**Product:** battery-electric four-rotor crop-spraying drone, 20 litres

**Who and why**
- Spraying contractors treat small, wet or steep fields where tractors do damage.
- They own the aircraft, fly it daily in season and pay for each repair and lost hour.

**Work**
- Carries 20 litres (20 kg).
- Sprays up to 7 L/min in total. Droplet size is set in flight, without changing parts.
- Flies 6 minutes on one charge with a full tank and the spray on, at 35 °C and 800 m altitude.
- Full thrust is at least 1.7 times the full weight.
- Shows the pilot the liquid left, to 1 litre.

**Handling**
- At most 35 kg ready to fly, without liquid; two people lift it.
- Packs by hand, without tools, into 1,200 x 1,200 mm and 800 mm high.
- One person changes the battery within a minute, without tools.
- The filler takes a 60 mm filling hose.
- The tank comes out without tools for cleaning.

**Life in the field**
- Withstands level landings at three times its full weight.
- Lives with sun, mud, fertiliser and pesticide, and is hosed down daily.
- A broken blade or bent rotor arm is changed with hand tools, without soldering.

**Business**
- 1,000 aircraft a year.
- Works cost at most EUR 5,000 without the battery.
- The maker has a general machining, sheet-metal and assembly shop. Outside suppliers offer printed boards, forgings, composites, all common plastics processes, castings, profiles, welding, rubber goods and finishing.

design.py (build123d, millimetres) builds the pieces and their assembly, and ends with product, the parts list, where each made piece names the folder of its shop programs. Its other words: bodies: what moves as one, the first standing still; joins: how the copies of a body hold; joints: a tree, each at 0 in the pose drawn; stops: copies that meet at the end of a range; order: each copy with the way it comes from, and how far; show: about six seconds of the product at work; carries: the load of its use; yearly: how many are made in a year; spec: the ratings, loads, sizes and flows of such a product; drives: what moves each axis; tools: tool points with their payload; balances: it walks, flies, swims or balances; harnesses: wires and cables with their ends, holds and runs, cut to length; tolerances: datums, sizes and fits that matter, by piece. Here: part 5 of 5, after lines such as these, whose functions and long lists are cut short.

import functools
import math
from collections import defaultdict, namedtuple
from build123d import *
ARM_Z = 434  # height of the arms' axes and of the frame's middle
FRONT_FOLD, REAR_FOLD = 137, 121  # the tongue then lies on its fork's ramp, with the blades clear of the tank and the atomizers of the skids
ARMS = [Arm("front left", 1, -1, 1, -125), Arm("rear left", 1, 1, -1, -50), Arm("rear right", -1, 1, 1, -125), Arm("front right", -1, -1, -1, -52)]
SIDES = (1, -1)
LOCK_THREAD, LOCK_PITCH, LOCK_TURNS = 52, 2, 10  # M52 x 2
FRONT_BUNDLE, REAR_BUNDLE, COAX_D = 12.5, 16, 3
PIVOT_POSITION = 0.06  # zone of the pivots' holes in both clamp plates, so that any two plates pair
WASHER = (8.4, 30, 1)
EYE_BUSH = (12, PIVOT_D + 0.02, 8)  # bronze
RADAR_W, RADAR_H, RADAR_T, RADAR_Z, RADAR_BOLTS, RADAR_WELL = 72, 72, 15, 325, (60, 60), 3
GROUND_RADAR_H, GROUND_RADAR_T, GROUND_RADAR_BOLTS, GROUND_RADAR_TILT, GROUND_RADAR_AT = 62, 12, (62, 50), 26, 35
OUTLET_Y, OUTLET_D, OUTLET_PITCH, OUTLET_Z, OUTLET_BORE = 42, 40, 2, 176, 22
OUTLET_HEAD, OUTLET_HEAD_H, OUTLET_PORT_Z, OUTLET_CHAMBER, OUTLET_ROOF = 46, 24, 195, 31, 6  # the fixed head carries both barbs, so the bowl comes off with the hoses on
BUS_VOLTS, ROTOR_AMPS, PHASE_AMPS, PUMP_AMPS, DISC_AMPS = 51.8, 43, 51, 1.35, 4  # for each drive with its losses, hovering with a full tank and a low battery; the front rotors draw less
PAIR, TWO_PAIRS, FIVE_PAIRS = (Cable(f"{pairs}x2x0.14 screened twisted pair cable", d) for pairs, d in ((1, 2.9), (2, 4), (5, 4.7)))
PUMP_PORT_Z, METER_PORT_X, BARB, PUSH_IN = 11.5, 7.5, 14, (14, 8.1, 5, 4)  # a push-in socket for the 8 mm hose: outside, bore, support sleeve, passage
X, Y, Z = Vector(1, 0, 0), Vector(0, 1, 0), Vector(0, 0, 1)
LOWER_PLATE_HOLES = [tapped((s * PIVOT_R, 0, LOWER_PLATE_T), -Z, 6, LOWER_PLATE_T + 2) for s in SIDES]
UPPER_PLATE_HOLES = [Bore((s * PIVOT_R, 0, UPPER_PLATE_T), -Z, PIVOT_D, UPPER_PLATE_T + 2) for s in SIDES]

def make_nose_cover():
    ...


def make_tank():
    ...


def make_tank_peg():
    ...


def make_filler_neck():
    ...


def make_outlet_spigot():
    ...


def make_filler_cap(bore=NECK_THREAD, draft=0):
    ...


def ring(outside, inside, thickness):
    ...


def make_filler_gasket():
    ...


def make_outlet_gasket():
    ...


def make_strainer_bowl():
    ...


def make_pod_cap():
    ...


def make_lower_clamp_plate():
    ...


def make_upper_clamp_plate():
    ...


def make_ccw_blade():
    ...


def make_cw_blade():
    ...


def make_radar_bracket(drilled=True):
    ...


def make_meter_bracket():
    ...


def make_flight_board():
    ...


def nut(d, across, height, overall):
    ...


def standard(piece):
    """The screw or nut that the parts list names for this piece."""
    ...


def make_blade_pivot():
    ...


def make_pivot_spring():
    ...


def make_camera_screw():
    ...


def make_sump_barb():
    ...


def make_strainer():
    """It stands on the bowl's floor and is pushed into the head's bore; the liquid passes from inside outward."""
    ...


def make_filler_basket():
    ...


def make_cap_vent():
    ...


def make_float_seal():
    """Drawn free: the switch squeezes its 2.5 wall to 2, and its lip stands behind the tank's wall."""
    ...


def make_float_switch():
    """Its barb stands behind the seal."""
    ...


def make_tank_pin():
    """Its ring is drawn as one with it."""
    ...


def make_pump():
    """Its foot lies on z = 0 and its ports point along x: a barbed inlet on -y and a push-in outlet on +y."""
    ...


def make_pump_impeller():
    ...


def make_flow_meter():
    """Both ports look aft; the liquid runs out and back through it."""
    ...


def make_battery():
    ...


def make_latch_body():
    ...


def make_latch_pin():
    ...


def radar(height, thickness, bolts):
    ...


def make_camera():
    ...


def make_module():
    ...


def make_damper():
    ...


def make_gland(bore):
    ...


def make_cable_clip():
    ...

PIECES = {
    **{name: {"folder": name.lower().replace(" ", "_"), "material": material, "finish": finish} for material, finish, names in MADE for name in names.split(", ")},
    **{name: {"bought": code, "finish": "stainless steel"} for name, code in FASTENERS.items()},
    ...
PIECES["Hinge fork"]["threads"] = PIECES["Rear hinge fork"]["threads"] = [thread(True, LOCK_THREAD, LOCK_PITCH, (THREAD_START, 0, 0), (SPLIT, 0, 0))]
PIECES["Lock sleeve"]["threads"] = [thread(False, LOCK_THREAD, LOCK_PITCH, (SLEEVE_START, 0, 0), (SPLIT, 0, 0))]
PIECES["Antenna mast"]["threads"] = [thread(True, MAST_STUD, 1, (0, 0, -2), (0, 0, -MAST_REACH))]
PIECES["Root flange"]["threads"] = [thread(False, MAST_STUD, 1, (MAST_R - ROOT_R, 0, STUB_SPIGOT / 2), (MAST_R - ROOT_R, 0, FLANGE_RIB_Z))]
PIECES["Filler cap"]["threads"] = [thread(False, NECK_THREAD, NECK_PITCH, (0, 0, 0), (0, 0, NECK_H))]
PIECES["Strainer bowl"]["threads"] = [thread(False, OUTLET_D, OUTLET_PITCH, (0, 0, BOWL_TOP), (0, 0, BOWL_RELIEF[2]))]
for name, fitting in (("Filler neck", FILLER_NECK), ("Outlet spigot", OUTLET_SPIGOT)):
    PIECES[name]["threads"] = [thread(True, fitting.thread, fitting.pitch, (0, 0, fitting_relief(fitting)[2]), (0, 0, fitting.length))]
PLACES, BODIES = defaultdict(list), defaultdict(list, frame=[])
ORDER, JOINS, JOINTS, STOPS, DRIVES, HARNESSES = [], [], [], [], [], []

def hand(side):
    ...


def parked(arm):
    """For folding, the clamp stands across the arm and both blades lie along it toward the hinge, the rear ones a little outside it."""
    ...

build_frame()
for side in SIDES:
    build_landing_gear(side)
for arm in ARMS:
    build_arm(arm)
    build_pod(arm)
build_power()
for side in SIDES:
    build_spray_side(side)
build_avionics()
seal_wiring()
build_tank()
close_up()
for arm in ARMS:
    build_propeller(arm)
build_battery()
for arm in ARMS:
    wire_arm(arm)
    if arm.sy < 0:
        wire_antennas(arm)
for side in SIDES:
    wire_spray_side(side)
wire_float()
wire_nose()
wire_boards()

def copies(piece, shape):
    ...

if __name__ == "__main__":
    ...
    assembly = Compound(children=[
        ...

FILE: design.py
        *copies("Pump", make_pump()),  # Pump
        *copies("Pump impeller", make_pump_impeller()),  # Pump impeller
        *copies("Pump screw", standard("Pump screw")),  # Pump screw
        *copies("Meter bracket", make_meter_bracket()),  # Meter bracket
        *copies("Cable clip", make_cable_clip()),  # Cable clip
        *copies("Flow meter", make_flow_meter()),  # Flow meter
        *copies("Meter screw", standard("Meter screw")),  # Meter screw
        *copies("Radar bracket", make_radar_bracket()),  # Radar bracket
        *copies("Bracket screw", standard("Bracket screw")),  # Bracket screw
        *copies("Radar", radar(RADAR_H, RADAR_T, RADAR_BOLTS)),  # Radar
        *copies("Radar screw", standard("Radar screw")),  # Radar screw

        *copies("Ground radar", radar(GROUND_RADAR_H, GROUND_RADAR_T, GROUND_RADAR_BOLTS)),  # Ground radar
        *copies("Ground radar screw", standard("Ground radar screw")),  # Ground radar screw
        *copies("Coax gland", make_gland(COAX_D + 0.1)),  # Coax gland
        *copies("Cable gland", make_gland(FIVE_PAIRS.d + 0.1)),  # Cable gland
        *copies("Twin gland", make_gland(2 * TWO_PAIRS.d + 0.1)),  # Twin gland
        *copies("Gland nut", nut(12, 17, 5, 5)),  # Gland nut
        *copies("Damper", make_damper()),  # Damper
        *copies("Flight board", make_flight_board()),  # Flight board
        *copies("Positioning module", make_module()),  # Positioning module
        *copies("Radio module", make_module()),  # Radio module
        *copies("Module screw", standard("Module screw")),  # Module screw
        *copies("Board screw", standard("Board screw")),  # Board screw
        *copies("Tank", make_tank()),  # Tank
        *copies("Filler neck", make_filler_neck()),  # Filler neck
        *copies("Outlet spigot", make_outlet_spigot()),  # Outlet spigot
        *copies("Tank peg", make_tank_peg()),  # Tank peg
        *copies("Tank pin", make_tank_pin()),  # Tank pin
        *copies("Filler basket", make_filler_basket()),  # Filler basket
        *copies("Float seal", make_float_seal()),  # Float seal
        *copies("Float switch", make_float_switch()),  # Float switch
        *copies("Strainer bowl", make_strainer_bowl()),  # Strainer bowl
        *copies("Sump barb", make_sump_barb()),  # Sump barb
        *copies("Strainer", make_strainer()),  # Strainer
        *copies("Outlet gasket", make_outlet_gasket()),  # Outlet gasket
        *copies("Filler cap", make_filler_cap()),  # Filler cap
        *copies("Filler gasket", make_filler_gasket()),  # Filler gasket
        *copies("Cap vent", make_cap_vent()),  # Cap vent
        *copies("Pod cap", make_pod_cap()),  # Pod cap
        *copies("Cap screw", standard("Cap screw")),  # Cap screw
        *copies("Nose cover", make_nose_cover()),  # Nose cover
        *copies("Camera", make_camera()),  # Camera
        *copies("Camera screw", make_camera_screw()),  # Camera screw
        *copies("Nose screw", standard("Nose screw")),  # Nose screw
        *copies("Lower clamp plate", make_lower_clamp_plate()),  # Lower clamp plate
        *copies("Blade washer", ring(WASHER[1], WASHER[0], WASHER[2])),  # Blade washer
        *copies("CCW blade", make_ccw_blade()),  # CCW blade
        *copies("Blade bush", ring(*EYE_BUSH)),  # Blade bush
        *copies("Upper clamp plate", make_upper_clamp_plate()),  # Upper clamp plate
        *copies("Pivot spring", make_pivot_spring()),  # Pivot spring
        *copies("Blade pivot", make_blade_pivot()),  # Blade pivot
        *copies("Pivot nut", standard("Pivot nut")),  # Pivot nut
        *copies("Propeller screw", standard("Propeller screw")),  # Propeller screw
        *copies("CW blade", make_cw_blade()),  # CW blade
        *copies("Latch body", make_latch_body()),  # Latch body
        *copies("Latch pin", make_latch_pin()),  # Latch pin
        *copies("Latch nut", standard("Latch nut")),  # Latch nut
        *copies("Battery", make_battery()),  # Battery
    ])

SPRAYING = {**{f"{arm.name} rotor": 2160 + parked(arm)[f"{arm.name} rotor"] for arm in ARMS}, **{f"{hand(s)} {unit}": 2880 for s in SIDES for unit in ("disc", "pump")}}
UNLOCKED = {**{name: angle for arm in ARMS for name, angle in parked(arm).items() if "blade" in name}, **{f"{arm.name} lock": 360 * LOCK_TURNS for arm in ARMS}}
product = {
    "name": "Crop-spraying quadcopter, 20 litres",
    "yearly": 1000,
    "pieces": PIECES,
    "bodies": BODIES,
    "joins": JOINS,
    "joints": JOINTS,
    "stops": STOPS,
    "drives": DRIVES,
    "harnesses": HARNESSES,
    "order": ORDER,
    "tolerances": {piece: {"features": [{"at": Vector(hole.at) + hole.along, "position": PIVOT_POSITION} for hole in holes]}
                   for piece, holes in (("Lower clamp plate", LOWER_PLATE_HOLES), ("Upper clamp plate", UPPER_PLATE_HOLES))},
    "balances": True,
    "tools": [{"on": "Tank-1", "at": [0, 0, ARM_Z], "payload_kg": 20}],
    "carries": [{"on": ["Tank-1"], "newtons": 200}],
    "show": [
        {"move": SPRAYING, "seconds": 3.5, "steady": True},
        {"move": UNLOCKED, "seconds": 1},
        {"move": {f"{arm.name} fold": REAR_FOLD for arm in ARMS if arm.sy > 0}, "seconds": 1},
        {"move": {f"{arm.name} fold": FRONT_FOLD for arm in ARMS if arm.sy < 0}, "seconds": 1}],
    "spec": {
        "grams": 31500,
        "volts": BUS_VOLTS,
        "flows": [{"of": "water", "bar": 0.05, "in": [0, 0, ARM_Z], "out": [s * (OUTLET_HEAD / 2 + BARB - 1), OUTLET_Y, OUTLET_PORT_Z], "bore": 3} for s in SIDES],  # from the tank to the sump's barbs; the hoses carry it on
        "loads": [{"on": f"Motor mount-{k}", "newtons": 250, "way": Z} for k in (1, 2, 3, 4)]},  # full thrust
}
